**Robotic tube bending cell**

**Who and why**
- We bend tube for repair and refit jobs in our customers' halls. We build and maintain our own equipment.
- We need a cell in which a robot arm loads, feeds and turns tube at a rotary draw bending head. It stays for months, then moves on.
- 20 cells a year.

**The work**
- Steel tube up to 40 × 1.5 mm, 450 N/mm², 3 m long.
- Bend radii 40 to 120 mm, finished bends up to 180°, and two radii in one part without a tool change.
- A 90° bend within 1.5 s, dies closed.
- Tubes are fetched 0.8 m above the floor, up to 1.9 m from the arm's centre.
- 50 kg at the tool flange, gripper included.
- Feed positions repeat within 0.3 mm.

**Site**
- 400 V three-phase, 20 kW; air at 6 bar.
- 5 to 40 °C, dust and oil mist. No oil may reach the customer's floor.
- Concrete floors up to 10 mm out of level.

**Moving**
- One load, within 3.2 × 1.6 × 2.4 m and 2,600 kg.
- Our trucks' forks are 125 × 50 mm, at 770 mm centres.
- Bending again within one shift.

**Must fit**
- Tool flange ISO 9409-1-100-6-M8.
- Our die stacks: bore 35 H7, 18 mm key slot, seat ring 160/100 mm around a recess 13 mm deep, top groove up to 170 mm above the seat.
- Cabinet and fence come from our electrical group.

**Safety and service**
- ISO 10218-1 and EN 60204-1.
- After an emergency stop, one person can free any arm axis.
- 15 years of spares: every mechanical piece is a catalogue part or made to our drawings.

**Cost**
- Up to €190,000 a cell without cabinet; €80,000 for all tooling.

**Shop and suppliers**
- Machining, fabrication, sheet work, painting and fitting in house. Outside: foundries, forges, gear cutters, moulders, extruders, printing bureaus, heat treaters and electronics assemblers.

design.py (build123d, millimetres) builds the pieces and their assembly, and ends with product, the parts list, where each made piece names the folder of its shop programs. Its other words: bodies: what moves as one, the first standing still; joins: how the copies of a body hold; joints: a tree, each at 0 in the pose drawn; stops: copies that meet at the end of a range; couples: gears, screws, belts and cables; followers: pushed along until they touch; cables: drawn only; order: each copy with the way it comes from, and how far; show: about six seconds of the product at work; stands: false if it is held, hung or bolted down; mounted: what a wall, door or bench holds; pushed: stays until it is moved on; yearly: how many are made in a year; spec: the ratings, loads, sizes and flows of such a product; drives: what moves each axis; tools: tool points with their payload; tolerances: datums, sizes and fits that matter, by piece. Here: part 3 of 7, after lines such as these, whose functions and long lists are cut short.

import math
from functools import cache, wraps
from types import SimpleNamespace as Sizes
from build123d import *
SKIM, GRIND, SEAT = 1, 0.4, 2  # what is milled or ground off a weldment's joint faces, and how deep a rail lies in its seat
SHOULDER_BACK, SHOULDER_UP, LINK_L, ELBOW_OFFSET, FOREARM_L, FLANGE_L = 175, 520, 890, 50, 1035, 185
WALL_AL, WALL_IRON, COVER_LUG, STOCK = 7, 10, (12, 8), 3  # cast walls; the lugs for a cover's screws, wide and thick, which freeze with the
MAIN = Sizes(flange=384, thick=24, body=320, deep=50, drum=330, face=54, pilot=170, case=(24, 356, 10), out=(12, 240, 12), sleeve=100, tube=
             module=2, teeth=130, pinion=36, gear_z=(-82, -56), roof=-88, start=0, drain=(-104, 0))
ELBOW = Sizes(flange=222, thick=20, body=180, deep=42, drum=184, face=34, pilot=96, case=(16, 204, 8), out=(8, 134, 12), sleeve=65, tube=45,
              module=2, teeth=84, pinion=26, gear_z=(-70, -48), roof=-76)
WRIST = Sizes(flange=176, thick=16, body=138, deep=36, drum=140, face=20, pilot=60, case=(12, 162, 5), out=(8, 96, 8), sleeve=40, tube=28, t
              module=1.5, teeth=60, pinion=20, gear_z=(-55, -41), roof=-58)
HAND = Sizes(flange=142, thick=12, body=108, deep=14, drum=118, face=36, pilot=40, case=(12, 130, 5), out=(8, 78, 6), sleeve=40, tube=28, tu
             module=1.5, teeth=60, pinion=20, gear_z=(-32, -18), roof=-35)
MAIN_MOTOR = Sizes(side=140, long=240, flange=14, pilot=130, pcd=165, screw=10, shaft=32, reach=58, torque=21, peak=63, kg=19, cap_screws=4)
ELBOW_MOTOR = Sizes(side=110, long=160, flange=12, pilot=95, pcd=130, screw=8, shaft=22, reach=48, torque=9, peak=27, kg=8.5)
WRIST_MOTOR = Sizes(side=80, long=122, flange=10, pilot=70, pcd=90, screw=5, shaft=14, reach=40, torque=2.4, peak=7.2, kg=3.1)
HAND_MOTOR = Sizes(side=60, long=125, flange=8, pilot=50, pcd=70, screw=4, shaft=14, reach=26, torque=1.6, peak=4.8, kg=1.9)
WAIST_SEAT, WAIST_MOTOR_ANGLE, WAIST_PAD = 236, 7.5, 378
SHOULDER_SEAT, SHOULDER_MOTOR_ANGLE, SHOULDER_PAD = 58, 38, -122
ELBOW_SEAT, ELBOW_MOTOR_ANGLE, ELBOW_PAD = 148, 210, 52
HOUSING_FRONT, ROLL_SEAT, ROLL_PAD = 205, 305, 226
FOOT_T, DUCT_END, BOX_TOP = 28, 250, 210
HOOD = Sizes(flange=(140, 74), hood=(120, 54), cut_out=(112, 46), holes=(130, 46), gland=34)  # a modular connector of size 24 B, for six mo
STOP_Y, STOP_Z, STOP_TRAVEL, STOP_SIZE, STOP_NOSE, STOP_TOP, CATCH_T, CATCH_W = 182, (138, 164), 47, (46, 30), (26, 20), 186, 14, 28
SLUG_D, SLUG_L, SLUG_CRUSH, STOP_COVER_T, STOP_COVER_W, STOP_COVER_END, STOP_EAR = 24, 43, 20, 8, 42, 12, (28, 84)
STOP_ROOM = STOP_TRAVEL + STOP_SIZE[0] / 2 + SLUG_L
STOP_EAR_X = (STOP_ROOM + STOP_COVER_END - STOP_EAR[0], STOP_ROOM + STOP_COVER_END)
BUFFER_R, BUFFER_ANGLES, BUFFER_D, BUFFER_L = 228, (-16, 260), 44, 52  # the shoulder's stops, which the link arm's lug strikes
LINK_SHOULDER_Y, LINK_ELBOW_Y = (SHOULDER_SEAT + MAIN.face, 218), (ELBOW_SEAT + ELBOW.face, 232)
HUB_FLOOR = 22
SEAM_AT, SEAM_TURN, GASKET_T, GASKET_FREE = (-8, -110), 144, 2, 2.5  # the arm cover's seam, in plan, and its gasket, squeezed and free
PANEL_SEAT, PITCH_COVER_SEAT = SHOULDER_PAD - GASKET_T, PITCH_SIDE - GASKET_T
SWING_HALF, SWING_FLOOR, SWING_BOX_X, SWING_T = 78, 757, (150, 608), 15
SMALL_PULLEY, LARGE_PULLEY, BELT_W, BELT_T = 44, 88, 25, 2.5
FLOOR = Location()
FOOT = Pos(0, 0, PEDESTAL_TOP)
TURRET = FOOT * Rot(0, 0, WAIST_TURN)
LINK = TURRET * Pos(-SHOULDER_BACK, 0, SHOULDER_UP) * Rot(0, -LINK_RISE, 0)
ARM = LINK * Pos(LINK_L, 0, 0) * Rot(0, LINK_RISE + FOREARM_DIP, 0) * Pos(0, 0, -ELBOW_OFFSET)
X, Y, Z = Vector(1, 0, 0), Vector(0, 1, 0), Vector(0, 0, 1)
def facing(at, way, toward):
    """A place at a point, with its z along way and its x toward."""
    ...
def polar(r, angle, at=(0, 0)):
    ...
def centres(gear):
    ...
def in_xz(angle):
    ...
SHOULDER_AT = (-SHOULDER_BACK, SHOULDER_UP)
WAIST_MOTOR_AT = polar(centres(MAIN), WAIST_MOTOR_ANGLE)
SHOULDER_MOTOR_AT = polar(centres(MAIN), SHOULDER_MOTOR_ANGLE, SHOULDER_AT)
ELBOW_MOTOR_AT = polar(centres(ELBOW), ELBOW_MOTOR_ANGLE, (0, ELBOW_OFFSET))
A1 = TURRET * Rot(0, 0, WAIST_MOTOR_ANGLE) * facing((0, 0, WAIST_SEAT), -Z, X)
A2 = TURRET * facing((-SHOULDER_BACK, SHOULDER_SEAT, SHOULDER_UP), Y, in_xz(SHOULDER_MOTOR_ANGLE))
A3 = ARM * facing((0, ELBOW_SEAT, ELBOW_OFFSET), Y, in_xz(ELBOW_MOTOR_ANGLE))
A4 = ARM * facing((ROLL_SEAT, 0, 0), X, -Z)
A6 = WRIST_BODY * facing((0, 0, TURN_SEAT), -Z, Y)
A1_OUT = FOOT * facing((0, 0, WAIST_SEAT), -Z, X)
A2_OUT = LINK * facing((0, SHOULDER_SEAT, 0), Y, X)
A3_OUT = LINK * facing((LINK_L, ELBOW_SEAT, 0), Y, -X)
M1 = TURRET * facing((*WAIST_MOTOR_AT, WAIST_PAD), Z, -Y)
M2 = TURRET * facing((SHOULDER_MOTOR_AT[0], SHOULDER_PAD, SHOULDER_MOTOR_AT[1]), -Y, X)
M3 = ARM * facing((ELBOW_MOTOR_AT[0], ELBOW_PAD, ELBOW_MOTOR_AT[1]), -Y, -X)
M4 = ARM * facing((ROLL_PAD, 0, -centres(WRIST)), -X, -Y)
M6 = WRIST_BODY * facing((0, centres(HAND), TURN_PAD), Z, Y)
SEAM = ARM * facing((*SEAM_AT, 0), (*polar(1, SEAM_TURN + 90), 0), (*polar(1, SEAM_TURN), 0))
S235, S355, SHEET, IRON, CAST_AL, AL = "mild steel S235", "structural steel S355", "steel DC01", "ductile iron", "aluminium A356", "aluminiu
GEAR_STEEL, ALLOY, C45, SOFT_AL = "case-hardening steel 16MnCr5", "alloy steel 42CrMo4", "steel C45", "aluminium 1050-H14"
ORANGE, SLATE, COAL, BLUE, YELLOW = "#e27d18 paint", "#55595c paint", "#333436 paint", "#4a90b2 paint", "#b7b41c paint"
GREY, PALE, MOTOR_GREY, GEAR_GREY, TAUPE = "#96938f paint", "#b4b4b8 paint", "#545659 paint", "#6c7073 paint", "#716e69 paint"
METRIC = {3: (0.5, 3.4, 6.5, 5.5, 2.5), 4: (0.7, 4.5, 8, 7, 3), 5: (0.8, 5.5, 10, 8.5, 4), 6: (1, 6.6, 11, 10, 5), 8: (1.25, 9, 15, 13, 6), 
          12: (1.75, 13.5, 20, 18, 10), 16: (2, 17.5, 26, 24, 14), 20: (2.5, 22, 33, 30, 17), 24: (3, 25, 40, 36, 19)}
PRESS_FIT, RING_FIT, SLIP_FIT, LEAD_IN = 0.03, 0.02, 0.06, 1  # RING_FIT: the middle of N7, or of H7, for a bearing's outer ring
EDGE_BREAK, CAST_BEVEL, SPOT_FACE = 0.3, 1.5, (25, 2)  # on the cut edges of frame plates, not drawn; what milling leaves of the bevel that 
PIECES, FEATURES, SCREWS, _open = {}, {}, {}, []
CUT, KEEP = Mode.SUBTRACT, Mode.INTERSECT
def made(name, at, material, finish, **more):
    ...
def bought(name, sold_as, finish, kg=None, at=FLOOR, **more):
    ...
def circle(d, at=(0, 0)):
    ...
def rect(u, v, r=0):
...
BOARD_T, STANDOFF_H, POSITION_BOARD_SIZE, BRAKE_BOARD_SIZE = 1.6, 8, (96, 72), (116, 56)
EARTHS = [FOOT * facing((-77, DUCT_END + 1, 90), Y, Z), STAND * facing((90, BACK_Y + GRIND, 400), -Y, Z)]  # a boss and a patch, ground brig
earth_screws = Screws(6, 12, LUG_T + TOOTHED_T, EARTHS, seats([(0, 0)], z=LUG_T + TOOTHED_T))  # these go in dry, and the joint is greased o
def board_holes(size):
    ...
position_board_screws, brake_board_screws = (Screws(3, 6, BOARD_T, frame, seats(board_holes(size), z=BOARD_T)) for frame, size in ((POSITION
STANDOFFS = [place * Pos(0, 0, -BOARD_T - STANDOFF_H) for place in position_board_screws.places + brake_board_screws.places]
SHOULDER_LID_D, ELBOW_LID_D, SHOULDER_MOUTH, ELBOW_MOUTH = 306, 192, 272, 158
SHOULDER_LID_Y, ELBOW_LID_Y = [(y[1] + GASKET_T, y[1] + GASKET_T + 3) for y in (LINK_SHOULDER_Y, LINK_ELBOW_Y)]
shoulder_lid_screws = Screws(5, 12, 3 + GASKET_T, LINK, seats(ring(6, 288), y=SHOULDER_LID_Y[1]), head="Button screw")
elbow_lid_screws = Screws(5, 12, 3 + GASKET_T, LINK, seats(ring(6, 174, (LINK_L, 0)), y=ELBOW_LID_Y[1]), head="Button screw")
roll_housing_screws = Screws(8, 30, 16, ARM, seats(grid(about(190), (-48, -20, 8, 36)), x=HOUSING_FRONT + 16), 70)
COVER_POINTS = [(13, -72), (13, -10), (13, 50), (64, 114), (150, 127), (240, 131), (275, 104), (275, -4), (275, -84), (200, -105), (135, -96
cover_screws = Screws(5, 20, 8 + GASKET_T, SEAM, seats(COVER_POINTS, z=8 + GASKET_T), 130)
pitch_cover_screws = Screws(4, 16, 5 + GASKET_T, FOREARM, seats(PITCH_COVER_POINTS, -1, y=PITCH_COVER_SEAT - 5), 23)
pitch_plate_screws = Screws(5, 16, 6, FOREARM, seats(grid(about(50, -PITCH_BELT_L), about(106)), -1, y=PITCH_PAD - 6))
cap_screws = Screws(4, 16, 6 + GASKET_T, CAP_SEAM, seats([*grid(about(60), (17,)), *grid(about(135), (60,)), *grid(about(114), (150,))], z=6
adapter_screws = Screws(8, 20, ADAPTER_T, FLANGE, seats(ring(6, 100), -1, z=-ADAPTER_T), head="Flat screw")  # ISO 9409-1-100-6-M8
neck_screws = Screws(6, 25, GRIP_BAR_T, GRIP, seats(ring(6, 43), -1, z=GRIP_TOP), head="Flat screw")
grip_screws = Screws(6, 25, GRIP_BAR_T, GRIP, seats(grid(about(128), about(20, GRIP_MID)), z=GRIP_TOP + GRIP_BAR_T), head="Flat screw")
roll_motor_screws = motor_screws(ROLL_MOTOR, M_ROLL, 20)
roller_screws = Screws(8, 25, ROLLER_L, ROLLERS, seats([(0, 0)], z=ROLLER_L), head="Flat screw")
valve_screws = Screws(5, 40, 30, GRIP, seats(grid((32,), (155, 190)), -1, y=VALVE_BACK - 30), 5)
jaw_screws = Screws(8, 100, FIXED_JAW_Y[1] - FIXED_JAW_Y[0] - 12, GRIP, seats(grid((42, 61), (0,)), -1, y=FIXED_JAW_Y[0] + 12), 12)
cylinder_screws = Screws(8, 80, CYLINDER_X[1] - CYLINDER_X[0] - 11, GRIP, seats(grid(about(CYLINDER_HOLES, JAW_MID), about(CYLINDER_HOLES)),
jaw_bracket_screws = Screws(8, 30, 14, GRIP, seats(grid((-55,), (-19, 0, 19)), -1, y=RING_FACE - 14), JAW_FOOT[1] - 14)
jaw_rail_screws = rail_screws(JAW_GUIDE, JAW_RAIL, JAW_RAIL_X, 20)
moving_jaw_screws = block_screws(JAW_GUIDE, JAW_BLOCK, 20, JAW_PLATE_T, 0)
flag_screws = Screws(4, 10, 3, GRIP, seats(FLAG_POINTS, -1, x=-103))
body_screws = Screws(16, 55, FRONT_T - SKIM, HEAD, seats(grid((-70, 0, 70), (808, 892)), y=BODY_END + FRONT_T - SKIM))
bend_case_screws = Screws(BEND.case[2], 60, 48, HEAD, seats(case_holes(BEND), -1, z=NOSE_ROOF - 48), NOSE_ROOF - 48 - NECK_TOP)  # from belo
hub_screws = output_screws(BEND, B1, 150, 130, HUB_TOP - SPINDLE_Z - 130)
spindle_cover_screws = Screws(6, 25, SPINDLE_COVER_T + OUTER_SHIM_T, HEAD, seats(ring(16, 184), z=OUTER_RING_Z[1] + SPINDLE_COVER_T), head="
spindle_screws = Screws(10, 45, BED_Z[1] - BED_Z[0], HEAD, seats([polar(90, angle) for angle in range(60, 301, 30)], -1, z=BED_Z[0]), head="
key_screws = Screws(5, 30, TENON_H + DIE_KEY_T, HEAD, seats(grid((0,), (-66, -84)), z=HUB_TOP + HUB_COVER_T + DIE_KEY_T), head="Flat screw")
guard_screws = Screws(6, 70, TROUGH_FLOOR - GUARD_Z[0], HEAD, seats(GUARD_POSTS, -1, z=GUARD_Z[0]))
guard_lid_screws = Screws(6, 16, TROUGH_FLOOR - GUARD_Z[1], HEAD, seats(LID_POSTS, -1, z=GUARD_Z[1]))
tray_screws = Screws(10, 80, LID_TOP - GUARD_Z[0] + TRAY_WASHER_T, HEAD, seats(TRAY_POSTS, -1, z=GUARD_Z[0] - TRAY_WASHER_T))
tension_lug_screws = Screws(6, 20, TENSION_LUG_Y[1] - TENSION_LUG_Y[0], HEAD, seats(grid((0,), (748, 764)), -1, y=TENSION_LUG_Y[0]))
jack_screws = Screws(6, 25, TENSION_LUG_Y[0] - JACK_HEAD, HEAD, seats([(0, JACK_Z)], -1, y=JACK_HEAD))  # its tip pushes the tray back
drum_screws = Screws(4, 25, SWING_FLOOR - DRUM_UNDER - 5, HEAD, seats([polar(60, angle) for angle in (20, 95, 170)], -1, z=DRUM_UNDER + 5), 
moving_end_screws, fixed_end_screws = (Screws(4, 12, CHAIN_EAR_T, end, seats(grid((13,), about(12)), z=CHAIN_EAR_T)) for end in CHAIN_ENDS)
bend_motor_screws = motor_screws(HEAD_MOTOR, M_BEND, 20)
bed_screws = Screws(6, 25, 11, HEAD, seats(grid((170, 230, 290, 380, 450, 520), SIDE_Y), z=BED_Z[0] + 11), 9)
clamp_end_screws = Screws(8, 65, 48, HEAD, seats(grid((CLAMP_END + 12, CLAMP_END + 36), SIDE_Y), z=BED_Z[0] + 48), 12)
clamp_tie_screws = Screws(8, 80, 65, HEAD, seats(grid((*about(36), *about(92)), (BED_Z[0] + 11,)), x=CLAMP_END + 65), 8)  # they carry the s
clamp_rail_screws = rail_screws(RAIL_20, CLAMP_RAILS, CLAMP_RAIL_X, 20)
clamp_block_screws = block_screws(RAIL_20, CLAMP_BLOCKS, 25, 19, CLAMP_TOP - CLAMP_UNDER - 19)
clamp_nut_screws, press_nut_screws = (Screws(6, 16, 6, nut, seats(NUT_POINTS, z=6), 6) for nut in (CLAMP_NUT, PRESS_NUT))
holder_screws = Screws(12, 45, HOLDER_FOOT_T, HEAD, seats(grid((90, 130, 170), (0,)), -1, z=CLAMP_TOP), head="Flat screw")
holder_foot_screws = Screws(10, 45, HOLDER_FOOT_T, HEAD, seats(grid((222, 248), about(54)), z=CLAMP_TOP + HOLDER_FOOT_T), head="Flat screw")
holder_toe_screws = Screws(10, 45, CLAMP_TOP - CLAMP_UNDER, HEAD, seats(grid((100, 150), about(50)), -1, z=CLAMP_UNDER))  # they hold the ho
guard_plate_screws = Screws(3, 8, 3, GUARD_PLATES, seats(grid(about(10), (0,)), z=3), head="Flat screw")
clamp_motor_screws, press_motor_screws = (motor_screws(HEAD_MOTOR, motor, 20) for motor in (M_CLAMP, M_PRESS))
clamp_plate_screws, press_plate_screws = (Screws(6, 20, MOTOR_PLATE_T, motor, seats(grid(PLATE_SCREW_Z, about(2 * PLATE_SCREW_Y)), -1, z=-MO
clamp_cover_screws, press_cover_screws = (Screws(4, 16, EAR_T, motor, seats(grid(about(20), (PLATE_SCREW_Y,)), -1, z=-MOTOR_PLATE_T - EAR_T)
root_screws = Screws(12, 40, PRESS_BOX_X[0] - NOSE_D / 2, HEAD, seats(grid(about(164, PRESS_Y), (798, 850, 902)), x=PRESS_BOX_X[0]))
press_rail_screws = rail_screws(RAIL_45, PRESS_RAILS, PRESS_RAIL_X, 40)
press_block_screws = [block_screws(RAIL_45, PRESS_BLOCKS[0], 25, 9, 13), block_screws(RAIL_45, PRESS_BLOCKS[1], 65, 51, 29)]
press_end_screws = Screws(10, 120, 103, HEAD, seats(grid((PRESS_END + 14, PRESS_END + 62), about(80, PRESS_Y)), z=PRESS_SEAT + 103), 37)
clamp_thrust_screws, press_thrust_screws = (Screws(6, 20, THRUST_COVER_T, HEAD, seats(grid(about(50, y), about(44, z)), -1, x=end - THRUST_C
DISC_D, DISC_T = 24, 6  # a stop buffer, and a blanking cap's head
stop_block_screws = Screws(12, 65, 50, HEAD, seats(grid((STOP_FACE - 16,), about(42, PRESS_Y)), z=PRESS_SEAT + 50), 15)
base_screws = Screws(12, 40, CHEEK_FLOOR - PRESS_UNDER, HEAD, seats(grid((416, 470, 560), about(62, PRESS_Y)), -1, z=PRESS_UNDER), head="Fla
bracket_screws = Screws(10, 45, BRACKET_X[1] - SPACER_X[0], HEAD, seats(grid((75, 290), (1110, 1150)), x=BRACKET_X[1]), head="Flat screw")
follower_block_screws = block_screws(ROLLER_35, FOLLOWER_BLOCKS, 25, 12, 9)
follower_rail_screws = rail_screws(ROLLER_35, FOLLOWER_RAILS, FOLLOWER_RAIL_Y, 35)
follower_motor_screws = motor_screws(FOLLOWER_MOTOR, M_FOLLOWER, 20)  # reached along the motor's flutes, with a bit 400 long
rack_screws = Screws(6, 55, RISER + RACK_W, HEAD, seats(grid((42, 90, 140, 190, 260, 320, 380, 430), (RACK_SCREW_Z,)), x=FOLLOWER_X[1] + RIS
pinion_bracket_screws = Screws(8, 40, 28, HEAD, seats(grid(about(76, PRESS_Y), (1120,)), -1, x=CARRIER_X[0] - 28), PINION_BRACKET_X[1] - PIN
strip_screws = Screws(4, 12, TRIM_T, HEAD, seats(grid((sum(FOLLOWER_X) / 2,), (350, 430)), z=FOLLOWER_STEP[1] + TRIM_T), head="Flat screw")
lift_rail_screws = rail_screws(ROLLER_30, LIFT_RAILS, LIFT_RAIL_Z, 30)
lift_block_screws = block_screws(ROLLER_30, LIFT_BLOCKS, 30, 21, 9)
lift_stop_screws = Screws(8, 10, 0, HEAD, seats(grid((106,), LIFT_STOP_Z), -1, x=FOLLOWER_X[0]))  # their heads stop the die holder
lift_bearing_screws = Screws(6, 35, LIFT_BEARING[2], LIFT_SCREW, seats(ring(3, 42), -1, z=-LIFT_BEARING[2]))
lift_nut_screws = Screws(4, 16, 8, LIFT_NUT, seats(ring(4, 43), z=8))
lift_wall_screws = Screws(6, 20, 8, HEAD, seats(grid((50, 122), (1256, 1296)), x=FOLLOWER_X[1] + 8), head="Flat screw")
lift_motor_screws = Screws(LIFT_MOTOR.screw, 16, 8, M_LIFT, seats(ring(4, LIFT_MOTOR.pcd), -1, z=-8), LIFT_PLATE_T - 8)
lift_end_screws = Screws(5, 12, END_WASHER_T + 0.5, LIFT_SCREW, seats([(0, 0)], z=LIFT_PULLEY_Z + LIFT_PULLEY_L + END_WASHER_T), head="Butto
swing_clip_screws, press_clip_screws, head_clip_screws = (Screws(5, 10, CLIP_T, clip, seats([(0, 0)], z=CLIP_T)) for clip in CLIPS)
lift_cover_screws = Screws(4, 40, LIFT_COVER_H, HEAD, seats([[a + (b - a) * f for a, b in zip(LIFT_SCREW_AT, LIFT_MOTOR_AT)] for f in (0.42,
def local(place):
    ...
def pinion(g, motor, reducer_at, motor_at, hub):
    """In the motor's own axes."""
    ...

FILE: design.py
@made("Roll pinion", FLOOR, GEAR_STEEL, "steel")
def make_roll_pinion():
    return pinion(WRIST, WRIST_MOTOR, A4, M4, 25)


@made("Hand pinion", FLOOR, GEAR_STEEL, "steel")
def make_hand_pinion():
    return pinion(HAND, HAND_MOTOR, A6, M6, 25)


def pulley(d, bore, wide, hub=0):
    """A timing pulley; a small one has flanges. Its teeth and those of its belt are left off"""
    rim = 2.5 if d < 50 else 0
    with BuildPart() as wheel:
        turned(sleeve(shrunk(bore), d, (0, wide + 4), 0.3))
        for z in ((0, 1.5), (wide + 2.5, wide + 4)) if rim else ():
            turned(sleeve(d - 2, d + 2 * rim, z))
        if hub:
            turned(sleeve(shrunk(bore), bore + 9, (-hub, 0)))
        keyway(bore, (-hub, wide + 4))
    return wheel.part


def belt(small, large, apart, wide):
    """Round a pulley at the origin and a second one on +x, from z = 2."""
    with BuildPart() as loop:
        for grow, mode in ((BELT_T if wide > 20 else 1.5, Mode.ADD), (0.01, CUT)):
            a, b = small / 2 + grow, large / 2 + grow
            lean = 90 + math.degrees(math.asin((b - a) / apart))
            with BuildSketch(Plane.XY.offset(2)) as outline:
                with BuildLine():
                    first = ThreePointArc(polar(a, lean), (-a, 0), polar(a, -lean))
                    second = ThreePointArc(polar(b, lean, (apart, 0)), (apart + b, 0), polar(b, -lean, (apart, 0)))
                    Line(first @ 0, second @ 0)
                    Line(first @ 1, second @ 1)
                make_face()
            extrude(outline.sketch, wide, dir=Z, mode=mode)
    return loop.part


@bought("Oil plug", "screw plug M16 with sealing ring", "zinc steel", 0.03, material="steel", threads=[{"male": True, "d": 16, "pitch": 2, "from": [0, 0, 0], "to": [0, 0, -12]}])
def make_oil_plug():
    with BuildPart() as screw_plug:
        turned([(0, -12), (7, -12), (8, -11), (8, 0), (11, 0), (11, 3), (10, 4), (0, 4)])
        slab(ring(6, 9.3), CUT, z=(-3, 4))
    return screw_plug.part


@cache
def make_screw(kind):
    style, size, length = kind.split(" M")[0], *map(int, kind.split(" M")[1].split("x"))
    r, across, flats, tip = size / 2, METRIC[size][3] / 2, METRIC[size][4], min(0.12 * size, 0.6)
    heads = {"Screw": ([(r, 0), (across, 0), (across, 0.9 * size), (0.9 * across, size), (0, size)], size, flats),
             "Flat screw": ([(r, -0.62 * size), (1.12 * size, 0), (0, 0)], 0, 0.62 * size),
             "Button screw": ([(r, 0), (0.95 * size, 0), (0.95 * size, 0.1 * size), (0.75 * size, 0.45 * size, 0.5 * size), (0.38 * size, 0.55 * size), (0, 0.55 * size)], 0.55 * size, 0.6 * size)}
    head, top, socket = heads[style]
    with BuildPart() as screw:
        revolve(sketch([(0, -length), (r - tip, -length), (r, tip - length), *head], Plane.XZ), Axis.Z)
        slab(ring(6, socket / math.cos(math.radians(30))), CUT, z=(top - (0.55 if style == "Screw" else 0.35) * size, top))
    return screw.part

def screws(kind):
    return [place * make_screw(kind) for place in SCREWS[kind]]


# ---------------------------------------------------------------- arm
def gear_room(g, reducer_at, motor_at, beyond=26, play=4):
    """The cored chamber for a reducer, its centre gear and the pinion. Flange sealant closes it under reducer and motor.
    It takes oil where a lip seal runs on the guard tube, and stiff grease in the wrist, where none does"""
    place = local(reducer_at)
    pad_z = (reducer_at.inverse() * motor_at).position.Z
    slab(circle(g.body - 2 * STOCK), CUT, place, z=(-g.deep - 2, 10))
    slab(circle(min(g.body - 4, g.module * (g.teeth + 2) + 12)), CUT, place, z=(g.roof, 0))
    slab(circle(g.tube + 3), CUT, place, z=(g.roof - beyond, 0))
    slab(circle(g.module * (g.pinion + 2) + play, (centres(g), 0)), CUT, place, z=(pad_z - STOCK - 1, max(g.gear_z[1] + 3, -g.deep - 2)))


def reducer_seat(g, reducer_at, case_set):
    place = local(reducer_at)
    mill(circle(g.flange + 10), place=place, z=(0, STOCK + 1))
    bored(g.body, g.deep + 2, place)
    if g.seal:
        bored(g.seal, 8, place * Pos(0, 0, g.roof), 1)
    holds(case_set)


def motor_seat(m, motor_at, motor_set, margin=4, high=STOCK + 1):
    place = local(motor_at)
    mill(square(m.side + margin, r=10.5), place=place, z=(0, high))
    bored(m.pilot, 5, place)
    holds(motor_set)


def motor_bosses(m, motor_at):
    """A ring round the pilot, and a boss under each corner."""
    slab(circle(m.side - 4), place=local(motor_at), z=(-4, STOCK))
    slab(circle(m.pilot - 2 * STOCK), CUT, local(motor_at), z=(-1, STOCK))
    for corner in ring(4, m.pcd):
        slab(circle(2.6 * m.screw, corner), place=local(motor_at), z=(-4, STOCK))


def deep_motor_seat(m, motor_at, motor_set):
    """The corners lie too deep for an end mill, and are spot-faced; the milled ring between them takes the sealant."""
    mill(circle(m.side - 3), place=local(motor_at), z=(0, STOCK + 1))
    bored(m.pilot, 9, local(motor_at))
    drill(math.ceil(3.3 * m.screw), STOCK, motor_set.here(m.flange - STOCK), flat=True)
    holds(motor_set)


def spigot(g, output_at, margin=14):
    """The face on a reducer's output, with its pilot."""
    mill(circle(g.drum + margin), circle(g.pilot - SLIP_FIT), local(output_at), z=(g.face, g.face - STOCK - 2))
    chamfered(g.pilot - SLIP_FIT, 4, local(output_at) * Pos(0, 0, g.face - 4) * Rot(180, 0, 0), -1)


def plug_boss(place, deep=22):
    turned([(0, -deep), (19, -deep), (16, SPOT_FACE[1], 2), (0, SPOT_FACE[1])], local(place))


def plug_hole(place, deep):
    """Spot-faced for the plug's sealing ring, drilled and tapped."""
    drill(*SPOT_FACE, [local(place) * Pos(0, 0, SPOT_FACE[1])], flat=True)
    drill(14, deep, [local(place)], tap=16, tap_depth=17)


FOOT_TOP, STOP_EAR_Y, STOP_COVER_Y = WAIST_SEAT - MAIN.face, about(STOP_EAR[1], STOP_Y), about(STOP_COVER_W, STOP_Y)
FOOT_CAPS = [FOOT * facing((-6, -222, z), -Y, X) for z in (48, 108)]
WAIST_DRAIN = FOOT * facing((-160, 0, 150), -X, Z)


def stop_box_outline(room=0, beyond=0):
    """The stop's box in plan, with an ear at each corner; room and beyond."""
    (root, end), (front, back), (low, high) = STOP_EAR_X, STOP_COVER_Y, STOP_EAR_Y
    r = 10.5 if room else 2
    return mirrored([(root - room, front - room, 10.5), (root - room, low - beyond, r), (end + beyond, low - beyond, r), (end + beyond, high + beyond, r), (root - room, high + beyond, r), (root - room, back + room, 10.5)])


@made("Foot", FOOT, IRON, COAL)
def make_foot():
    with BuildPart() as room:
        turned([(0, -10), (200, -10), (200, 14), (150, 70, 60), (138, 120, 60), (138, FOOT_TOP - HUB_FLOOR - 2, 5), (0, FOOT_TOP - HUB_FLOOR - 2)])
        slab(square(2 * 158, r=20), KEEP, Rot(0, 0, 45), z=(-10, 200))
        slab(rect(about(136), (20, STOP_Z[0] - 12), 15), y=(100, DUCT_END + 1))
        slab(rect(about(132), (217, DUCT_END - 14), 8), z=(100, BOX_TOP - 12))  # the wall behind the connector box is cored out
        slab(circle(90), z=(0, FOOT_TOP + 10))
    with BuildPart() as foot:
        turned([(0, 0), (228, 0), (228, FOOT_T), (172, 62, 90), (150, 125, 120), (150, 164, 10), (160, 174), (160, FOOT_TOP + STOCK), (0, FOOT_TOP + STOCK)])
        slab(square(2 * 172), KEEP, Rot(0, 0, 45), z=(0, 200))  # scallops for the bolts
        slab(octagon(243, 135, 12), z=(-STOCK, FOOT_T))
        slab(rect(about(166), (0, STOP_Z[0] + STOCK), 6), y=(100, DUCT_END))
        slab(rect(about(182), (-STOCK, BOX_TOP + 1), 3), y=(205, DUCT_END))
        slab(circle(14), place=local(EARTHS[0]), z=(-3, GRIND))
        flow("z", [(10, -78, 66, -212, -120, 22), (152, -48, 62, -176, -120, 22)], ruled=True)  # the boss for an extra stop, which narrows the waist's range
        slab([(-24, 10), (12, 10), (12, 126, 18), (-24, 126, 18)], y=(-222, -160))
        slab(circle(MAIN.pilot + 2 * STOCK), z=(FOOT_TOP, FOOT_TOP + 4))
        slab(mirrored([(70, 98), (STOP_EAR_X[1], 110, 4), (STOP_EAR_X[1], STOP_Z[0] + STOCK)]), y=STOP_EAR_Y)  # the seat of the stop's box
        add(room.part, mode=CUT)
        plug_boss(WAIST_DRAIN, 66)
        slab(rect((212, 243), (160, 200), 7), CUT, x=(81, 92))
        for turn in (0, 180, 270):  # it stands on its corners, and is relieved between them
            slab(rect((212, 260), about(190), 8), CUT, Rot(0, 0, turn), z=(-STOCK, 8))
        mill(circle(2 * 290), z=(0, -STOCK - 1))
        spigot(MAIN, A1_OUT)
        mill(stop_box_outline(0.5, 12), z=(STOP_Z[0], STOP_Z[0] + STOCK + 1))
        passes(foot_screws, a1_output_screws)
        drill(10, FOOT_T + 3, seats(FOOT_PINS, z=FOOT_T), ream=True)
        drill(9, HUB_FLOOR + 8, seats(ring(4, 130), z=FOOT_TOP + 4))  # clamping holes for milling
        holds(box_screws, stop_cover_screws)
        slab(circle(16), CUT, local(EARTHS[0]), z=(0, GRIND))
        holds(earth_screws, only=slice(1))
        tap(3, 8, [local(place) for place in STANDOFFS[4:]])
        tap(8, 14, [local(place) for place in FOOT_CAPS])
        drill(8, 30, seats([MAIN.drain], z=FOOT_TOP))
        plug_hole(WAIST_DRAIN, 58)
    return foot.part


def disc_on_stud():
    with BuildPart() as disc:
        turned([(0, -10), (4, -10), (4, 0), (DISC_D / 2, 0), (DISC_D / 2, DISC_T, 2), (0, DISC_T)])
    return disc.part


STUD_M8 = {"male": True, "d": 8, "pitch": 1.25, "from": [0, 0, 0], "to": [0, 0, -10]}


@bought("Stop buffer", "polyurethane stop buffer 24 x 6, stud M8", "black plastic", 0.02, material="TPU", threads=[{**STUD_M8}])
def make_stop_buffer():
    return disc_on_stud()


@bought("Blanking cap", "plastic blanking cap M8, head 24 x 6", "#d9781e plastic", 0.004, material="PA6", threads=[{**STUD_M8}])
def make_blanking_cap():
    return disc_on_stud()


@made("Trailing stop", FLOOR, ALLOY, "blackened steel")
def make_trailing_stop():
    """A long block that can't tip out of its box, with a nose for the catch"""
    (long, wide), high = STOP_SIZE, STOP_Z[1] - STOP_Z[0] - 0.2
    with BuildPart() as stop:
        block(about(long), about(wide), (0, STOP_TOP - STOP_Z[0]))
        mill(square(long + 50, r=10.5), rect(*map(about, STOP_NOSE), 2), z=(high, STOP_TOP - STOP_Z[0]))
    return stop.part


@made("Crush slug", FLOOR, SOFT_AL, "aluminium")
def make_crush_slug():
    r = SLUG_D / 2
    with BuildPart() as slug:
        turned([(0, 0), (r - 4, 0), (r, 4), (r, SLUG_L - 1), (r - 1, SLUG_L), (0, SLUG_L)])
    return slug.part


@made("Stop cover", FOOT, S355, COAL)
def make_stop_cover():
    """A box from solid, open below, that shuts the trailing stop and its slugs in"""
    top = STOP_Z[1] + STOP_COVER_T  # the slugs lie in line with the slot, so its ends stand out of the foot's duct
    with BuildPart() as cover:
        slab(stop_box_outline(), z=(STOP_Z[0], top))
        mill(rect(about(2 * STOP_ROOM), about(STOP_SIZE[1] + 0.3, STOP_Y), 7.5), z=STOP_Z[::-1])
        mill(rect(about(2 * (STOP_TRAVEL + SLUG_CRUSH + 5) + STOP_NOSE[0]), about(STOP_NOSE[1] + 0.6, STOP_Y), 7.5), z=(top + 0.5, STOP_Z[1]))
        passes(stop_cover_screws)
    return cover.part


@made("Waist catch", TURRET, ALLOY, GEAR_GREY)
def make_waist_catch():
    """Hangs on four screws of the reducer's flange"""
    top, low = WAIST_SEAT - MAIN.thick, STOP_Z[1] + STOP_COVER_T + 2
    with BuildPart() as catch:
        turned(sleeve(MAIN.drum + 4, MAIN.flange, (low, top)))
        slab([(0, 0), polar(MAIN.flange, 153), polar(MAIN.flange, 207)], KEEP, z=(low, top))
        mill(rect((-220, -120), about(230), 10.5), rect((-MAIN.flange / 2 - 1, -MAIN.drum / 2), about(CATCH_W)), z=(top - CATCH_T, low))
        drill(METRIC[catch_screws.size][1], CATCH_T + 0.5, catch_screws.here())
    return catch.part


@bought("Shoulder buffer", "stop bolt 44 x 52, steel in a polyurethane sleeve, stud M20", "black plastic", 0.4, material="steel", threads=[{"male": True, "d": 20, "pitch": 2.5, "from": [0, 0, 0], "to": [0, 0, -22]}])
def make_shoulder_buffer():
    with BuildPart() as buffer:
        turned([(0, -22), (9, -22), (10, -21), (10, 0), (BUFFER_D / 2, 0), (BUFFER_D / 2, BUFFER_L, 2), (0, BUFFER_L)])
        slab(ring(6, 16.2), CUT, z=(BUFFER_L - 10, BUFFER_L))
    return buffer.part


BOX_LEAN, BOX_END, BOX_WALL = 10, 402, 5
*SOCKETS, KEYPAD = [FOOT * facing((x, BOX_END - z * math.tan(math.radians(BOX_LEAN)), z), (0, *polar(1, BOX_LEAN)), X) for x, z in ((0, 112), (46, 40), (-40, 40), (0, 178))]
RELEASE_KEY = FOOT * facing((-90, 320, 110), -X, Z)
socket_screws = Screws(4, 16, 5, SOCKETS[0], seats(grid(*map(about, HOOD.holes)), z=5))


@made("Connector box", FOOT, "PA12", "#3a3b3d plastic")
def make_connector_box():
    top, wall, lean = BOX_TOP, BOX_WALL, math.radians(BOX_LEAN)
    back, inside = BOX_END - top * math.tan(lean), lambda z: BOX_END - z * math.tan(lean) - wall / math.cos(lean)
    with BuildPart() as room:
        flow("z", [(2 + wall, wall - 90, 90 - wall, DUCT_END - 30, inside(2 + wall), 12), (top - wall, wall - 90, 90 - wall, DUCT_END - 30, inside(top - wall), 12)], ruled=True)
        for x, _, z in [place.position for place in box_screws.here()]:
            slab(stadium((x, z), (1.3 * x, 1.25 * z - BOX_TOP / 8), 20), CUT, y=(DUCT_END - 2, BOX_END))
    with BuildPart() as box:
        flow("z", [(0, -90, 90, DUCT_END - 30, BOX_END, 16), (top, -90, 90, DUCT_END - 30, back, 16)], ruled=True)
        block(about(200), (DUCT_END + GASKET_T, 500), (2, top), KEEP)
        slab(circle(8, (36, 340)), z=(top - 1, top + 10))
        add(room.part, mode=CUT)
        slab(rect(*map(about, HOOD.cut_out), 3), CUT, local(SOCKETS[0]), z=(-12, 1))
        slab(rect(about(22), about(6), 1), CUT, local(KEYPAD), z=(-12, 1))
        collars(box_screws, 11)
        passes(box_screws)
        drill(4.5, wall + 1, socket_screws.here(socket_screws.grip))
        drill(16.5, wall + 1, [local(place) for place in (*SOCKETS[1:], RELEASE_KEY)])
    return box.part


@bought("Brake keypad", "self-adhesive membrane keypad 24 V, six keys, with tail", "black plastic", 0.01, material="PC")
def make_brake_keypad():
    """While the release switch is held, each key sets one axis free"""
    with BuildPart() as keypad:
        slab(rect(about(116), about(26), 3), z=(0, 1.2))
        for k in range(6):
            slab(circle(12, (18 * (k - 2.5), 0)), z=(1.2, 1.8))
    return keypad.part


@bought("Release switch", "key switch with spring return 24 V 5 A, panel thread M16 x 1.5", "zinc steel", 0.05, material="brass", threads=[{"male": True, "d": 16, "pitch": 1.5, "from": [0, 0, 0], "to": [0, 0, -14]}])
def make_release_switch():
    """Its key is drawn out; barrel and case in one"""
    with BuildPart() as switch:
        turned([(0, -32), (7, -32), (7, -14), (8, -14), (8, 0), (10, 0), (10, 2), (8.5, 4), (0, 4)])
        block(about(7), about(2), (-8, 4), CUT)
    return switch.part


@bought("Motor connector", "keyed modular connector size 24 B, IP65, six modules: three of 3 x 40 A 690 V, two of 6 x 16 A 830 V, one of 25 pins for brakes and signals; PE, with hood and gland", GEAR_GREY, 0.9, SOCKETS[0], material="aluminium")
def make_motor_connector():
    """Socket and hood in one"""
    with BuildPart() as connector:
        slab(rect(*map(about, HOOD.flange), 4), z=(0, 5))
        slab(rect(*map(about, HOOD.hood), 6), z=(5, 48))
        slab(ring(6, 40, (HOOD.gland, 0)), z=(48, 62))
        passes(socket_screws)
    return connector.part


@bought("Air union", "bulkhead push-in union for hose 4, 10 bar, panel thread M16 x 1.5, with sealing ring", "brass", 0.04, material="brass", threads=[{"male": True, "d": 16, "pitch": 1.5, "from": [0, 0, 0], "to": [0, 0, -16]}])
def make_air_union():
    with BuildPart() as union:
        turned([(2, -16), (8, -16), (8, 0), (10.5, 0), (10.5, 5), (6, 5), (6, 14), (2, 14)])
    return union.part


@bought("Data connector", "keyed round data connector 24 V 4 A, 17 pins, panel thread M16 x 1.5", GEAR_GREY, 0.1, material="brass", threads=[{"male": True, "d": 16, "pitch": 1.5, "from": [0, 0, 0], "to": [0, 0, -13]}])
def make_data_connector():
    """Socket and plug in one"""
    with BuildPart() as connector:
        turned([(0, -13), (8, -13), (8, 0), (14, 0), (14, 40), (11, 42), (11, 66), (13, 66), (13, 84), (7, 96), (0, 96)])
    return connector.part


WAIST_PLUG = TURRET * Rot(0, 0, -42) * facing((184, 0, 302), X, Z)
SHOULDER_PLUGS = [TURRET * Pos(-SHOULDER_BACK, -8, SHOULDER_UP) * facing(196 * in_xz(angle), in_xz(angle), Y) for angle in (160, 244)]  # to fill to its level, and to drain
BUFFER_POINTS = [polar(BUFFER_R, angle, SHOULDER_AT) for angle in BUFFER_ANGLES]
SHOULDER_BUFFERS = [TURRET * place for place in seats(BUFFER_POINTS, y=SHOULDER_SEAT)]
TURRET_EARS = [polar(206, angle) for angle in (-30, -51, 129, 150)]
DRUM_EARS = [polar(202, angle, SHOULDER_AT) for angle in (212, 232)]
LUG_X, TURRET_TOP = (-72, 72), SHOULDER_UP + 187


@made("Turret", TURRET, IRON, ORANGE)
def make_turret():
    base, drum, bevel = WAIST_SEAT - STOCK, local(A2), STOCK + CAST_BEVEL
    with BuildPart() as room:  # the way of the harness
        slab(rect((-40, 36), (-100, 36), 24), z=(342, 432))
        slab(circle(MAIN.body + 22, SHOULDER_AT), CUT, y=(-48, 50))
        slab([(-128, 348, 15), (36, 348, 15), (36, 450, 40), (4, 528, 15), (-128, 556, 15), (-204, 556, 25), (-204, 484, 25), (-128, 440, 30)], y=(SHOULDER_PAD + 12, -48))
        slab(PANEL_WINDOW, y=(SHOULDER_PAD - 10, SHOULDER_PAD + 13))
    with BuildPart() as turret:
        turned([(0, base), (194 - bevel, base), (194, base + bevel), (194, 258, 4), (178, 262, 8), (174, 338, 35), (100, 366, 80), (0, 370)])
        turned([(0, -126), (165, -126, 12), (190, -100, 25), (190, STOCK - bevel), (190 - bevel, STOCK), (0, STOCK)], drum)
        slab([(-200, 335), (70, 335), (52, 380, 30), (50, 450, 40), (12, 540), (-200, 540)], y=(-64, 48))
        pad = lambda grow: [(-152 - grow, 290), (44 + grow, 290), (44 + grow, 530, 40), (30 + grow, 600, 40), (30 + grow, 710, 20 + grow), (-130 - grow, 710, 24 + grow), (-130 - grow, 570 + grow, 10), (-216 - grow, 570 + grow, 35), (-216 - grow, 474, 35), (-152 - grow, 430, 30)]
        loft([sketch(pad(grow), level("y", y)).face() for grow, y in ((0, SHOULDER_PAD - STOCK), (5, -100))], ruled=True)
        slab([(-157, 290), (49, 290), (49, 450, 60), (0, 568), (-214, 568, 30), (-214, 476, 30), (-157, 434, 30)], y=(-100, -40))
        turned([(0, 0), (68, 0), (58, 50, 40), (54, 125, 14), (0, 125)], facing((SHOULDER_MOTOR_AT[0], -101, SHOULDER_MOTOR_AT[1]), Y, X))
        slab(square(152, WAIST_MOTOR_AT, 12), z=(WAIST_PAD - 20, WAIST_PAD + STOCK))
        turned([(0, 272), (50, 272, 14), (52, WAIST_PAD - 10), (0, WAIST_PAD - 10)], Pos(*WAIST_MOTOR_AT))
        slab(rect((80, 146), (-45, 90), 15), z=(300, WAIST_PAD - 10))
        for side in (-1, 1):  # pads for the fork slots
            slab([(-110, side * 125), (110, side * 125), (100, side * 185, 10), (-100, side * 185, 10)], z=(WAIST_SEAT + 1, 312))
            for x in LUG_X:
                slab(rect(about(40, x), (244, 294), 5), y=(side * 160, side * 204))
        for ear in TURRET_EARS:
            slab(stadium(ear, [0.8 * v for v in ear], 30), z=(WAIST_SEAT + 6, 258))
        for ear in DRUM_EARS:
            slab(circle(36, ear), y=(10, 36))
        for at, root in zip(BUFFER_POINTS, ((10, 440), (-160, 325))):
            slab(stadium(at, root, BUFFER_D + 4), y=(SHOULDER_SEAT - 42, SHOULDER_SEAT))
        for place in (WAIST_PLUG, *SHOULDER_PLUGS):
            plug_boss(place, 40)
        slab(circle(MAIN.flange + 12), CUT, drum, z=(STOCK, 150))
        block(about(600), about(400), (TURRET_TOP, 750), CUT)  # a flat to rest on for milling
        block((-160, 64), (-200, SHOULDER_PAD - STOCK), (336, 400), CUT)
        add(room.part, mode=CUT)
        gear_room(MAIN, A1, M1, play=6)
        gear_room(MAIN, A2, M2, play=6)
        slab(circle(MAIN_MOTOR.pilot - 2 * STOCK), CUT, local(M2), z=(STOCK - 5, 10))
        reducer_seat(MAIN, A1, a1_case_screws)
        reducer_seat(MAIN, A2, a2_case_screws)
        mill(rect((-228, 60), (336.5, 722), 10.5), y=(SHOULDER_PAD, SHOULDER_PAD - STOCK - 1))
        motor_seat(MAIN_MOTOR, M1, m1_screws, 20)
        bored(MAIN_MOTOR.pilot, 5, local(M2))
        holds(m2_screws, catch_screws)
        holds(panel_screws, through=13)
        tap(20, 27, seats(BUFFER_POINTS, y=SHOULDER_SEAT))
        drill(9, 17, seats(TURRET_EARS, z=258))
        tap(8, 10, seats([(-70, -111)], z=TURRET_TOP))  # for a cable holder
        drill(9, 27, seats(DRUM_EARS, y=36))
        for side in (-1, 1):
            tap(12, 18, seats(grid(LUG_X, (266,)), side, y=side * 204))
        plug_hole(WAIST_PLUG, 56)
        for place in SHOULDER_PLUGS:
            plug_hole(place, 60)
    return turret.part


PANEL_HOLE, GROMMET_D = (-95, 500), 36
PANEL_LEADS = [(11, (7, 6)), (7, (7, -7)), (11, (-7, 5)), (7, (-6, -8))]  # each cable's diameter, and its place in the grommet
GROMMET, HOSE_GROMMET = TURRET * seats([PANEL_HOLE], -1, y=PANEL_SEAT)[0], LINK * seats([(LINK_L, 0)], y=ELBOW_LID_Y[0])[0]


@made("Turret panel", TURRET, SHEET, MOTOR_GREY)
def make_turret_panel():
    with BuildPart() as panel:
        span = dict(y=(PANEL_SEAT - 3, PANEL_SEAT))
        slab(rect(*PANEL, 8), **span)
        slab(circle(GROMMET_D, PANEL_HOLE), CUT, **span)
        slab(stadium((-80, 374), (-28, 374), 20), CUT, **span)
        passes(panel_screws)
        holds(board_box_screws, through=3)
        tap(3, 4.5, [local(place) for place in STANDOFFS[:4]])
    return panel.part


def grommet(*holes, sheet=3, over=0):
    """holes: (diameter, place) each; over: how much larger than its hole it is before fitting"""
    r = (GROMMET_D + over) / 2
    with BuildPart() as rubber:
        turned([(0, -2), (r + 1.5, -2, 1), (r + 1.5, 0), (r, 0), (r, sheet), (r + 1.5, sheet), (r + 1.5, sheet + 2, 1), (0, sheet + 2)])
        for hole in holes:
            slab(circle(*hole), CUT, z=(-2, sheet + 2))
    return rubber.part


@bought("Grommet", "slit sealing grommet 36, IP65, for two cables of 11 and two of 7", "black rubber", 0.008, material="rubber EPDM")
def make_grommet():
    return grommet(*PANEL_LEADS, over=1.4)


@bought("Hose grommet", "rubber cable grommet 36 x 22", "black rubber", 0.008, material="rubber EPDM")
def make_hose_grommet():
    return grommet((HOSE_D,))

@bought("Floor grommet", "rubber cable grommet 36 x 24, for plate of 15", "black rubber", 0.015, material="rubber NBR")
def make_floor_grommet():
    return grommet((24,), sheet=SWING_T)


@made("Board box", TURRET, "PA12", "#3a3a3c plastic")
def make_board_box():
    (x0, x1), (z0, z1), face = *BOARD_BOX, PANEL_SEAT - 3 - GASKET_T
    side = lambda wall: [(face + wall, z0 - 6 + wall), (face + wall, z1 - 6 - wall), (face - 48 + wall, z1 - 6 - wall, 8 - wall), (face - 72 + wall, z0 + wall, 8 - wall)]
    with BuildPart() as room:
        slab(side(3), x=(x0 + 3, x1 - 3))
        for place, corner in zip(board_box_screws.here(), ((x0, z1), (x1, z0))):
            slab(stadium((place.position.X, place.position.Z), corner, 15), CUT, y=(face + 5, face - 80))
    with BuildPart() as box:
        slab(side(0), x=(x0, x1))
        add(room.part, mode=CUT)
        collars(board_box_screws, 8)
        passes(board_box_screws)
    return box.part


def board(size):
    with BuildPart() as laminate:
        slab(rect(*map(about, size)), z=(0, BOARD_T))
        for hole in board_holes(size):
            slab(circle(3.2, hole), CUT, z=(0, BOARD_T))
    return laminate.part


@made("Position board", FLOOR, "FR4", "green")
def make_position_board():
    """Feeds the six encoders, and passes each one's own data pair on to its amplifier"""
    return board(POSITION_BOARD_SIZE)


@made("Brake board", FLOOR, "FR4", "green")
def make_brake_board():
    """Feeds the six brakes, for the controller or the keypad"""
    return board(BRAKE_BOARD_SIZE)


@bought("Standoff", "hexagon standoff M3 x 8, male and female", "brass", 0.002, material="brass", threads=[{"male": True, "d": 3, "pitch": 0.5, "from": [0, 0, 0], "to": [0, 0, -5]}])
def make_standoff():
    with BuildPart() as standoff:
        slab(ring(6, 6.35), z=(0, STANDOFF_H))
        slab(circle(3), z=(-5, 0))
        tap(3, 5.5, seats([(0, 0)], z=STANDOFF_H))
    return standoff.part


LINK_ROWS = [(0, 116, 212, -106, 150, 30), (150, 115, 220, -96, 126, 30), (300, 120, 238, -94, 106, 30), (450, 146, 254, -93, 93, 30), (600, 172, 258, -88, 88, 28), (750, 185, 246, -86, 86, 24), (LINK_L, 187, 226, -88, 88, 16)]


@made("Link arm", LINK, IRON, ORANGE)
def make_link_arm():
    shoulder, elbow = facing((0, 0, 0), Y, X), facing((LINK_L, 0, 0), Y, X)
    (s0, s1), (e0, e1) = LINK_SHOULDER_Y, LINK_ELBOW_Y
    with BuildPart() as room:
        flow("x", LINK_ROWS, wall=WALL_IRON)
        block((125, LINK_L - 112), (0, 300), about(400), KEEP)
        slab(rect((e0 + HUB_FLOOR - 3, e1 - 16), about(136), 6), x=(LINK_L - 125, LINK_L - 60))
        turned([(0, s0 + HUB_FLOOR + 2), (150, s0 + HUB_FLOOR + 2, 8), (150, s1 - 16, 8), (SHOULDER_MOUTH / 2, s1 - 16), (SHOULDER_MOUTH / 2, s1 + 10), (0, s1 + 10)], shoulder)
        turned([(0, e0 + HUB_FLOOR - 3), (92, e0 + HUB_FLOOR - 3, 4), (90, e1 - 16, 4), (ELBOW_MOUTH / 2, e1 - 16), (ELBOW_MOUTH / 2, e1 + 10), (0, e1 + 10)], elbow)
        slab(circle(70), y=(s0 - 10, s1))
        slab(circle(44, (LINK_L, 0)), y=(e0 - 10, e1))
    with BuildPart() as link:
        flow("x", LINK_ROWS)
        turned([(0, s0 - 4), (MAIN.pilot / 2 + STOCK, s0 - 4), (MAIN.pilot / 2 + STOCK, s0 - STOCK), (165, s0 - STOCK), (165, s1 - 14, 20), (154, s1 + STOCK), (0, s1 + STOCK)], shoulder)
        turned([(0, e0 - 4), (ELBOW.pilot / 2 + STOCK, e0 - 4), (ELBOW.pilot / 2 + STOCK, e0 - STOCK), (96, e0 - STOCK), (96, e0 + 1), (108, e0 + 1, 3), (108, e0 + 34, 10), (97, e1 + STOCK), (0, e1 + STOCK)], elbow)
        flow("y", [(128, 178, 318, -62, 58, 10), (100, 205, 298, -45, 40, 8)], ruled=True)  # the shoulder stop's lug
        add(room.part, mode=CUT)
        spigot(MAIN, A2_OUT)
        spigot(ELBOW, A3_OUT)
        mill(circle(312), y=(s1, s1 + 14))
        mill(circle(198, (LINK_L, 0)), y=(e1, e1 + 14))
        passes(a2_output_screws, a3_output_screws)
        holds(shoulder_lid_screws, elbow_lid_screws)
        drill(9, HUB_FLOOR + 8, seats(ring(2, 120), y=s0 + HUB_FLOOR + 2))  # clamping holes for milling
        drill(6.6, HUB_FLOOR + 3, seats(ring(2, 72, (LINK_L, 0)), y=e0 + HUB_FLOOR - 3))
    return link.part


@made("Shoulder lid", LINK, SHEET, ORANGE)
def make_shoulder_lid():
    with BuildPart() as lid:
        slab(circle(SHOULDER_LID_D), y=SHOULDER_LID_Y)
        passes(shoulder_lid_screws)
    return lid.part


@made("Elbow lid", LINK, SHEET, ORANGE)
def make_elbow_lid():
    with BuildPart() as lid:
        span = dict(y=ELBOW_LID_Y)
        slab(circle(ELBOW_LID_D, (LINK_L, 0)), **span)
        slab(circle(GROMMET_D, (LINK_L, 0)), CUT, **span)
        passes(elbow_lid_screws)
    return lid.part


# The arm housing and its cover are cut from one faceted body: a point on each facet, and the way it looks.
FACETS = [((0, -116, 0), (0, -1, 0)), ((-8, -112, 98), (-0.15, -0.34, 0.93)), ((-56, 30, 146), (-0.12, 0.1, 1)), ((50, 0, 142), (0.32, 0, 0.95)), ((51, -112, 112), (0.36, -0.42, 0.83)),
          ((205, 112, 45), (0.2, 0.62, 0.76)), ((-258, -116, 0), (-0.98, -0.1, 0.19)), ((-40, 0, -132), (0.06, 0, -1)), ((-40, -116, -66), (0.03, -0.88, -0.48)), ((205, 112, -60), (0, 0.73, -0.68)),
          ((0, 112, 0), (0, 1, 0)), ((-245, 60, 0), (-0.4, 0.92, 0)), ((-278, -100, -100), (-0.8, 0, -0.6))]
SEAM_FACE = rect((-30, 312), (-142, 162), 10.5)
SCOOP, SCOOP_HOLES = [(44, 190), (56, 84, 20), (184, 60), (190, 190)], [(92, 108), (146, 80)]
ELBOW_PLUG = ARM * facing((0, 96, ELBOW_OFFSET + 113), Z, X)
ELBOW_DRAIN = ARM * facing((0, 96, -100), -Z, X)
HOSE_CLAMP = ARM * facing((HOUSING_FRONT - 3, 134, 38), X, Z)
hose_clamp_screws = Screws(6, 20, 8, HOSE_CLAMP, seats(grid(about(44), (0,)), z=8))


def faceted(grow, front):
    """The room inside the facets; grown by the wall it is the outside, with rounded edges."""
    with BuildPart() as body:
        block((-400, HOUSING_FRONT + 20), about(400), about(400))
        for at, way in FACETS:
            split(bisect_by=Plane(at, z_dir=way).offset(-WALL_AL), keep=Keep.BOTTOM)
        if grow:
            offset(amount=grow, kind=Kind.ARC)
        split(bisect_by=level("x", front), keep=Keep.BOTTOM)
    return body.part


@cache
def housing_shell(cover=False):
    """Housing and cover in one, before the seam parts them: with the housing's lugs, or with the cover's bosses."""
    seam = ARM.inverse() * SEAM
    with BuildPart() as room:
        add(faceted(0, HOUSING_FRONT - 18))
        slab([(u - WALL_AL * (u < 100) + WALL_AL * (u > 100), v - WALL_AL, *r) for u, v, *r in SCOOP], CUT, y=(-130, WALL_AL))
        for hole in SCOOP_HOLES:
            slab(stadium(hole, (hole[0] + 12, hole[1] + 36), 16), CUT, y=(0, 17))
        slab(circle(ELBOW.body + 20, (0, ELBOW_OFFSET)), CUT, y=(ELBOW_SEAT + ELBOW.roof - 16, 200))
        slab(square(ELBOW_MOTOR.side + 12, ELBOW_MOTOR_AT, 10), CUT, y=(ELBOW_PAD + 1, ELBOW_PAD + 24))
        slab(circle(ELBOW_MOTOR.pilot + 10, ELBOW_MOTOR_AT), CUT, y=(ELBOW_PAD + 1, 200))
        for x, y in COVER_POINTS:
            wall = (x - 20, y) if x < 20 else (x + 20, y) if x > 270 else (x, 1.2 * y)
            boss = stadium((x, y), (0, y), 19) if (x, y) == COVER_POINTS[1] else circle(24 if 140 < x < 250 else 30, (x, y))
            slab(boss if cover else stadium((x, y), wall, COVER_LUG[0]), CUT, seam, z=(-COVER_LUG[1], 200))
        slab(mirrored([(46, -104, 8), (78, -55, 8), (78, 28, 8), (56, 50, 8)]), x=(HOUSING_FRONT - 30, HOUSING_FRONT + 10))
    with BuildPart() as shell:
        add(faceted(WALL_AL, HOUSING_FRONT + STOCK))
        drum = ARM.inverse() * A3
        revolve(sketch([(0, -135), (80, -135), (111, -90, 60), (111, STOCK), (0, STOCK)], Plane(drum * Plane.XZ.location)), Axis(drum))
        loft([sketch(circle(48, at), level("y", y)).face() for at, y in (((115, 88), 84), ((76, 80), 140))], ruled=True)  # a blend from the drum into the ridge
        slab(SCOOP, CUT, y=(-130, 0))
        add(room.part, mode=CUT)
    return shell.part


@made("Arm housing", ARM, CAST_AL, ORANGE)
def make_arm_housing():
    with BuildPart() as housing:
        add(housing_shell())
        split(bisect_by=Plane(local(SEAM)).offset(STOCK), keep=Keep.BOTTOM)
        slab([(-30, 150), (30, 150), (4, 200, 12)], y=(126, 144))  # mastering lug
        slab(rect((160, HOUSING_FRONT - 3), (8, 68), 8), y=(100, 147))  # hose bracket
        plug_boss(ELBOW_PLUG)
        plug_boss(ELBOW_DRAIN, 56)
        motor_bosses(ELBOW_MOTOR, M3)
        gear_room(ELBOW, A3, M3)
        reducer_seat(ELBOW, A3, a3_case_screws)
        deep_motor_seat(ELBOW_MOTOR, M3, m3_screws)
        mill(rect(about(250), (-130, 110), 10.5), x=(HOUSING_FRONT, HOUSING_FRONT + STOCK + 1))
        mill(SEAM_FACE, place=local(SEAM), z=(0, STOCK + 1))
        holds(roll_housing_screws, cover_screws, hose_clamp_screws)
        drill(8, 19, seats([(3, 175)], -1, y=126))
        tap(6, 9, seats(SCOOP_HOLES, -1, y=0))  # for the user's valves
        plug_hole(ELBOW_PLUG, 34)
        plug_hole(ELBOW_DRAIN, 64)
    return housing.part


@made("Arm cover", SEAM, CAST_AL, ORANGE)
def make_arm_cover():
    with BuildPart() as cover:
        add(local(ARM) * housing_shell(cover=True))
        split(bisect_by=Plane.XY.offset(GASKET_T - STOCK), keep=Keep.TOP)
        for x, y in COVER_POINTS[-3:]:
            slab(stadium((x, y), (x, y - 30), 13), CUT, z=(cover_screws.grip + 2, 200))
        mill(SEAM_FACE, z=(GASKET_T, GASKET_T - STOCK - 1))
        passes(cover_screws)
    return cover.part


@made("Arm gasket", SEAM, "rubber NBR", "black rubber")
def make_arm_gasket():
    with BuildPart() as gasket:
        face = section(local(ARM) * housing_shell(), Plane.XY.offset(GASKET_T / 2), mode=Mode.PRIVATE)
        extrude(face, GASKET_FREE / 2, both=True)
        for point in COVER_POINTS:
            slab(circle(5.5, point), CUT, z=about(GASKET_FREE, GASKET_T / 2))
    return gasket.part


HOSE_D, HOSE_END = 22, (HOUSING_FRONT + 42, 134, 38)


@bought("Hose clamp", "angled hose holder for conduit 22, with outlet", "#3d3d3d plastic", 0.06, HOSE_CLAMP, material="PA6")
def make_hose_clamp():
    with BuildPart() as clamp:
        slab(rect(about(58), about(30), 4), z=(0, 8))
        slab(rect(about(30), about(28), 4), z=(8, 34))
        slab(circle(HOSE_D + 10, (0, 45)), y=about(36))
        slab(circle(HOSE_D + 0.5, (0, 45)), CUT, y=about(36))
        passes(hose_clamp_screws)
    return clamp.part


ROLL_PLUG = ARM * facing((256, 8, 91), Z, X)
tie_point_screws = Screws(6, 10, 0, ARM, [facing((254, -68, 57), (0, *polar(1, 130)), X)], 11)  # a fixing point for the user's hoses


@made("Roll housing", ARM, CAST_AL, ORANGE)
def make_roll_housing():
    flange = [(110, -58, 14), (110, 46, 14), (54, 90, 14), (-54, 90, 14), (-110, 46, 14), (-110, -58, 14), (-62, -114, 14), (62, -114, 14)]
    with BuildPart() as housing:
        slab(flange, x=(HOUSING_FRONT - STOCK, HOUSING_FRONT + 20))
        loft([sketch(flange, level("x", HOUSING_FRONT + 20)).face(), sketch(octagon(85, 35, 80), level("x", ROLL_SEAT - 12)).face()], ruled=True)
        slab(circle(WRIST.flange), x=(ROLL_SEAT - 14, ROLL_SEAT + STOCK))
        plug_boss(ROLL_PLUG)
        slab(circle(16), CUT, tie_point_screws.here()[0], z=(0, 2 * tie_point_screws.sunk))
        slab(square(WRIST_MOTOR.side, (0, -centres(WRIST)), 10), CUT, x=(0, ROLL_PAD - STOCK))
        slab([(-74, -12, 8), (74, -12, 8), (74, 26, 8), (40, 62, 8), (-40, 62, 8), (-74, 26, 8)], CUT, x=(0, ROLL_PAD + 8))
        for place in roll_housing_screws.here():
            _, y, z = place.position
            slab(stadium((y, z), (1.3 * y, z), 18), CUT, x=(HOUSING_FRONT + roll_housing_screws.grip + 2, ROLL_SEAT - 14))
        gear_room(WRIST, A4, M4)
        mill(rect(about(240), (-126, 102), 10.5), x=(HOUSING_FRONT, HOUSING_FRONT - STOCK - 1))
        reducer_seat(WRIST, A4, a4_case_screws)
        motor_seat(WRIST_MOTOR, M4, m4_screws, 6, ROLL_PAD - HOUSING_FRONT)
        passes(roll_housing_screws)
        holds(tie_point_screws)
        plug_hole(ROLL_PLUG, 44)
    return housing.part


FOREARM_START = ROLL_SEAT + WRIST.face - FOREARM_L
BULGE_ROWS = [(-296, -73, 73, -73, 73, 71), (-260, -79, 82, -84, 84, 76), (-215, -80, 84, -86, 86, 74), (-172, -80, 81, -77, 77, 62), (-146, -80, 77, -62, 62, 46), (-133, -78, 73, -50, 50, 34), (-126, -76, 62, -38, 38, 26)]
BULGE_WALL = 10
PITCH_LUG = facing(in_xz(31) * 90 - Y * 60, in_xz(31), Y)  # for mastering
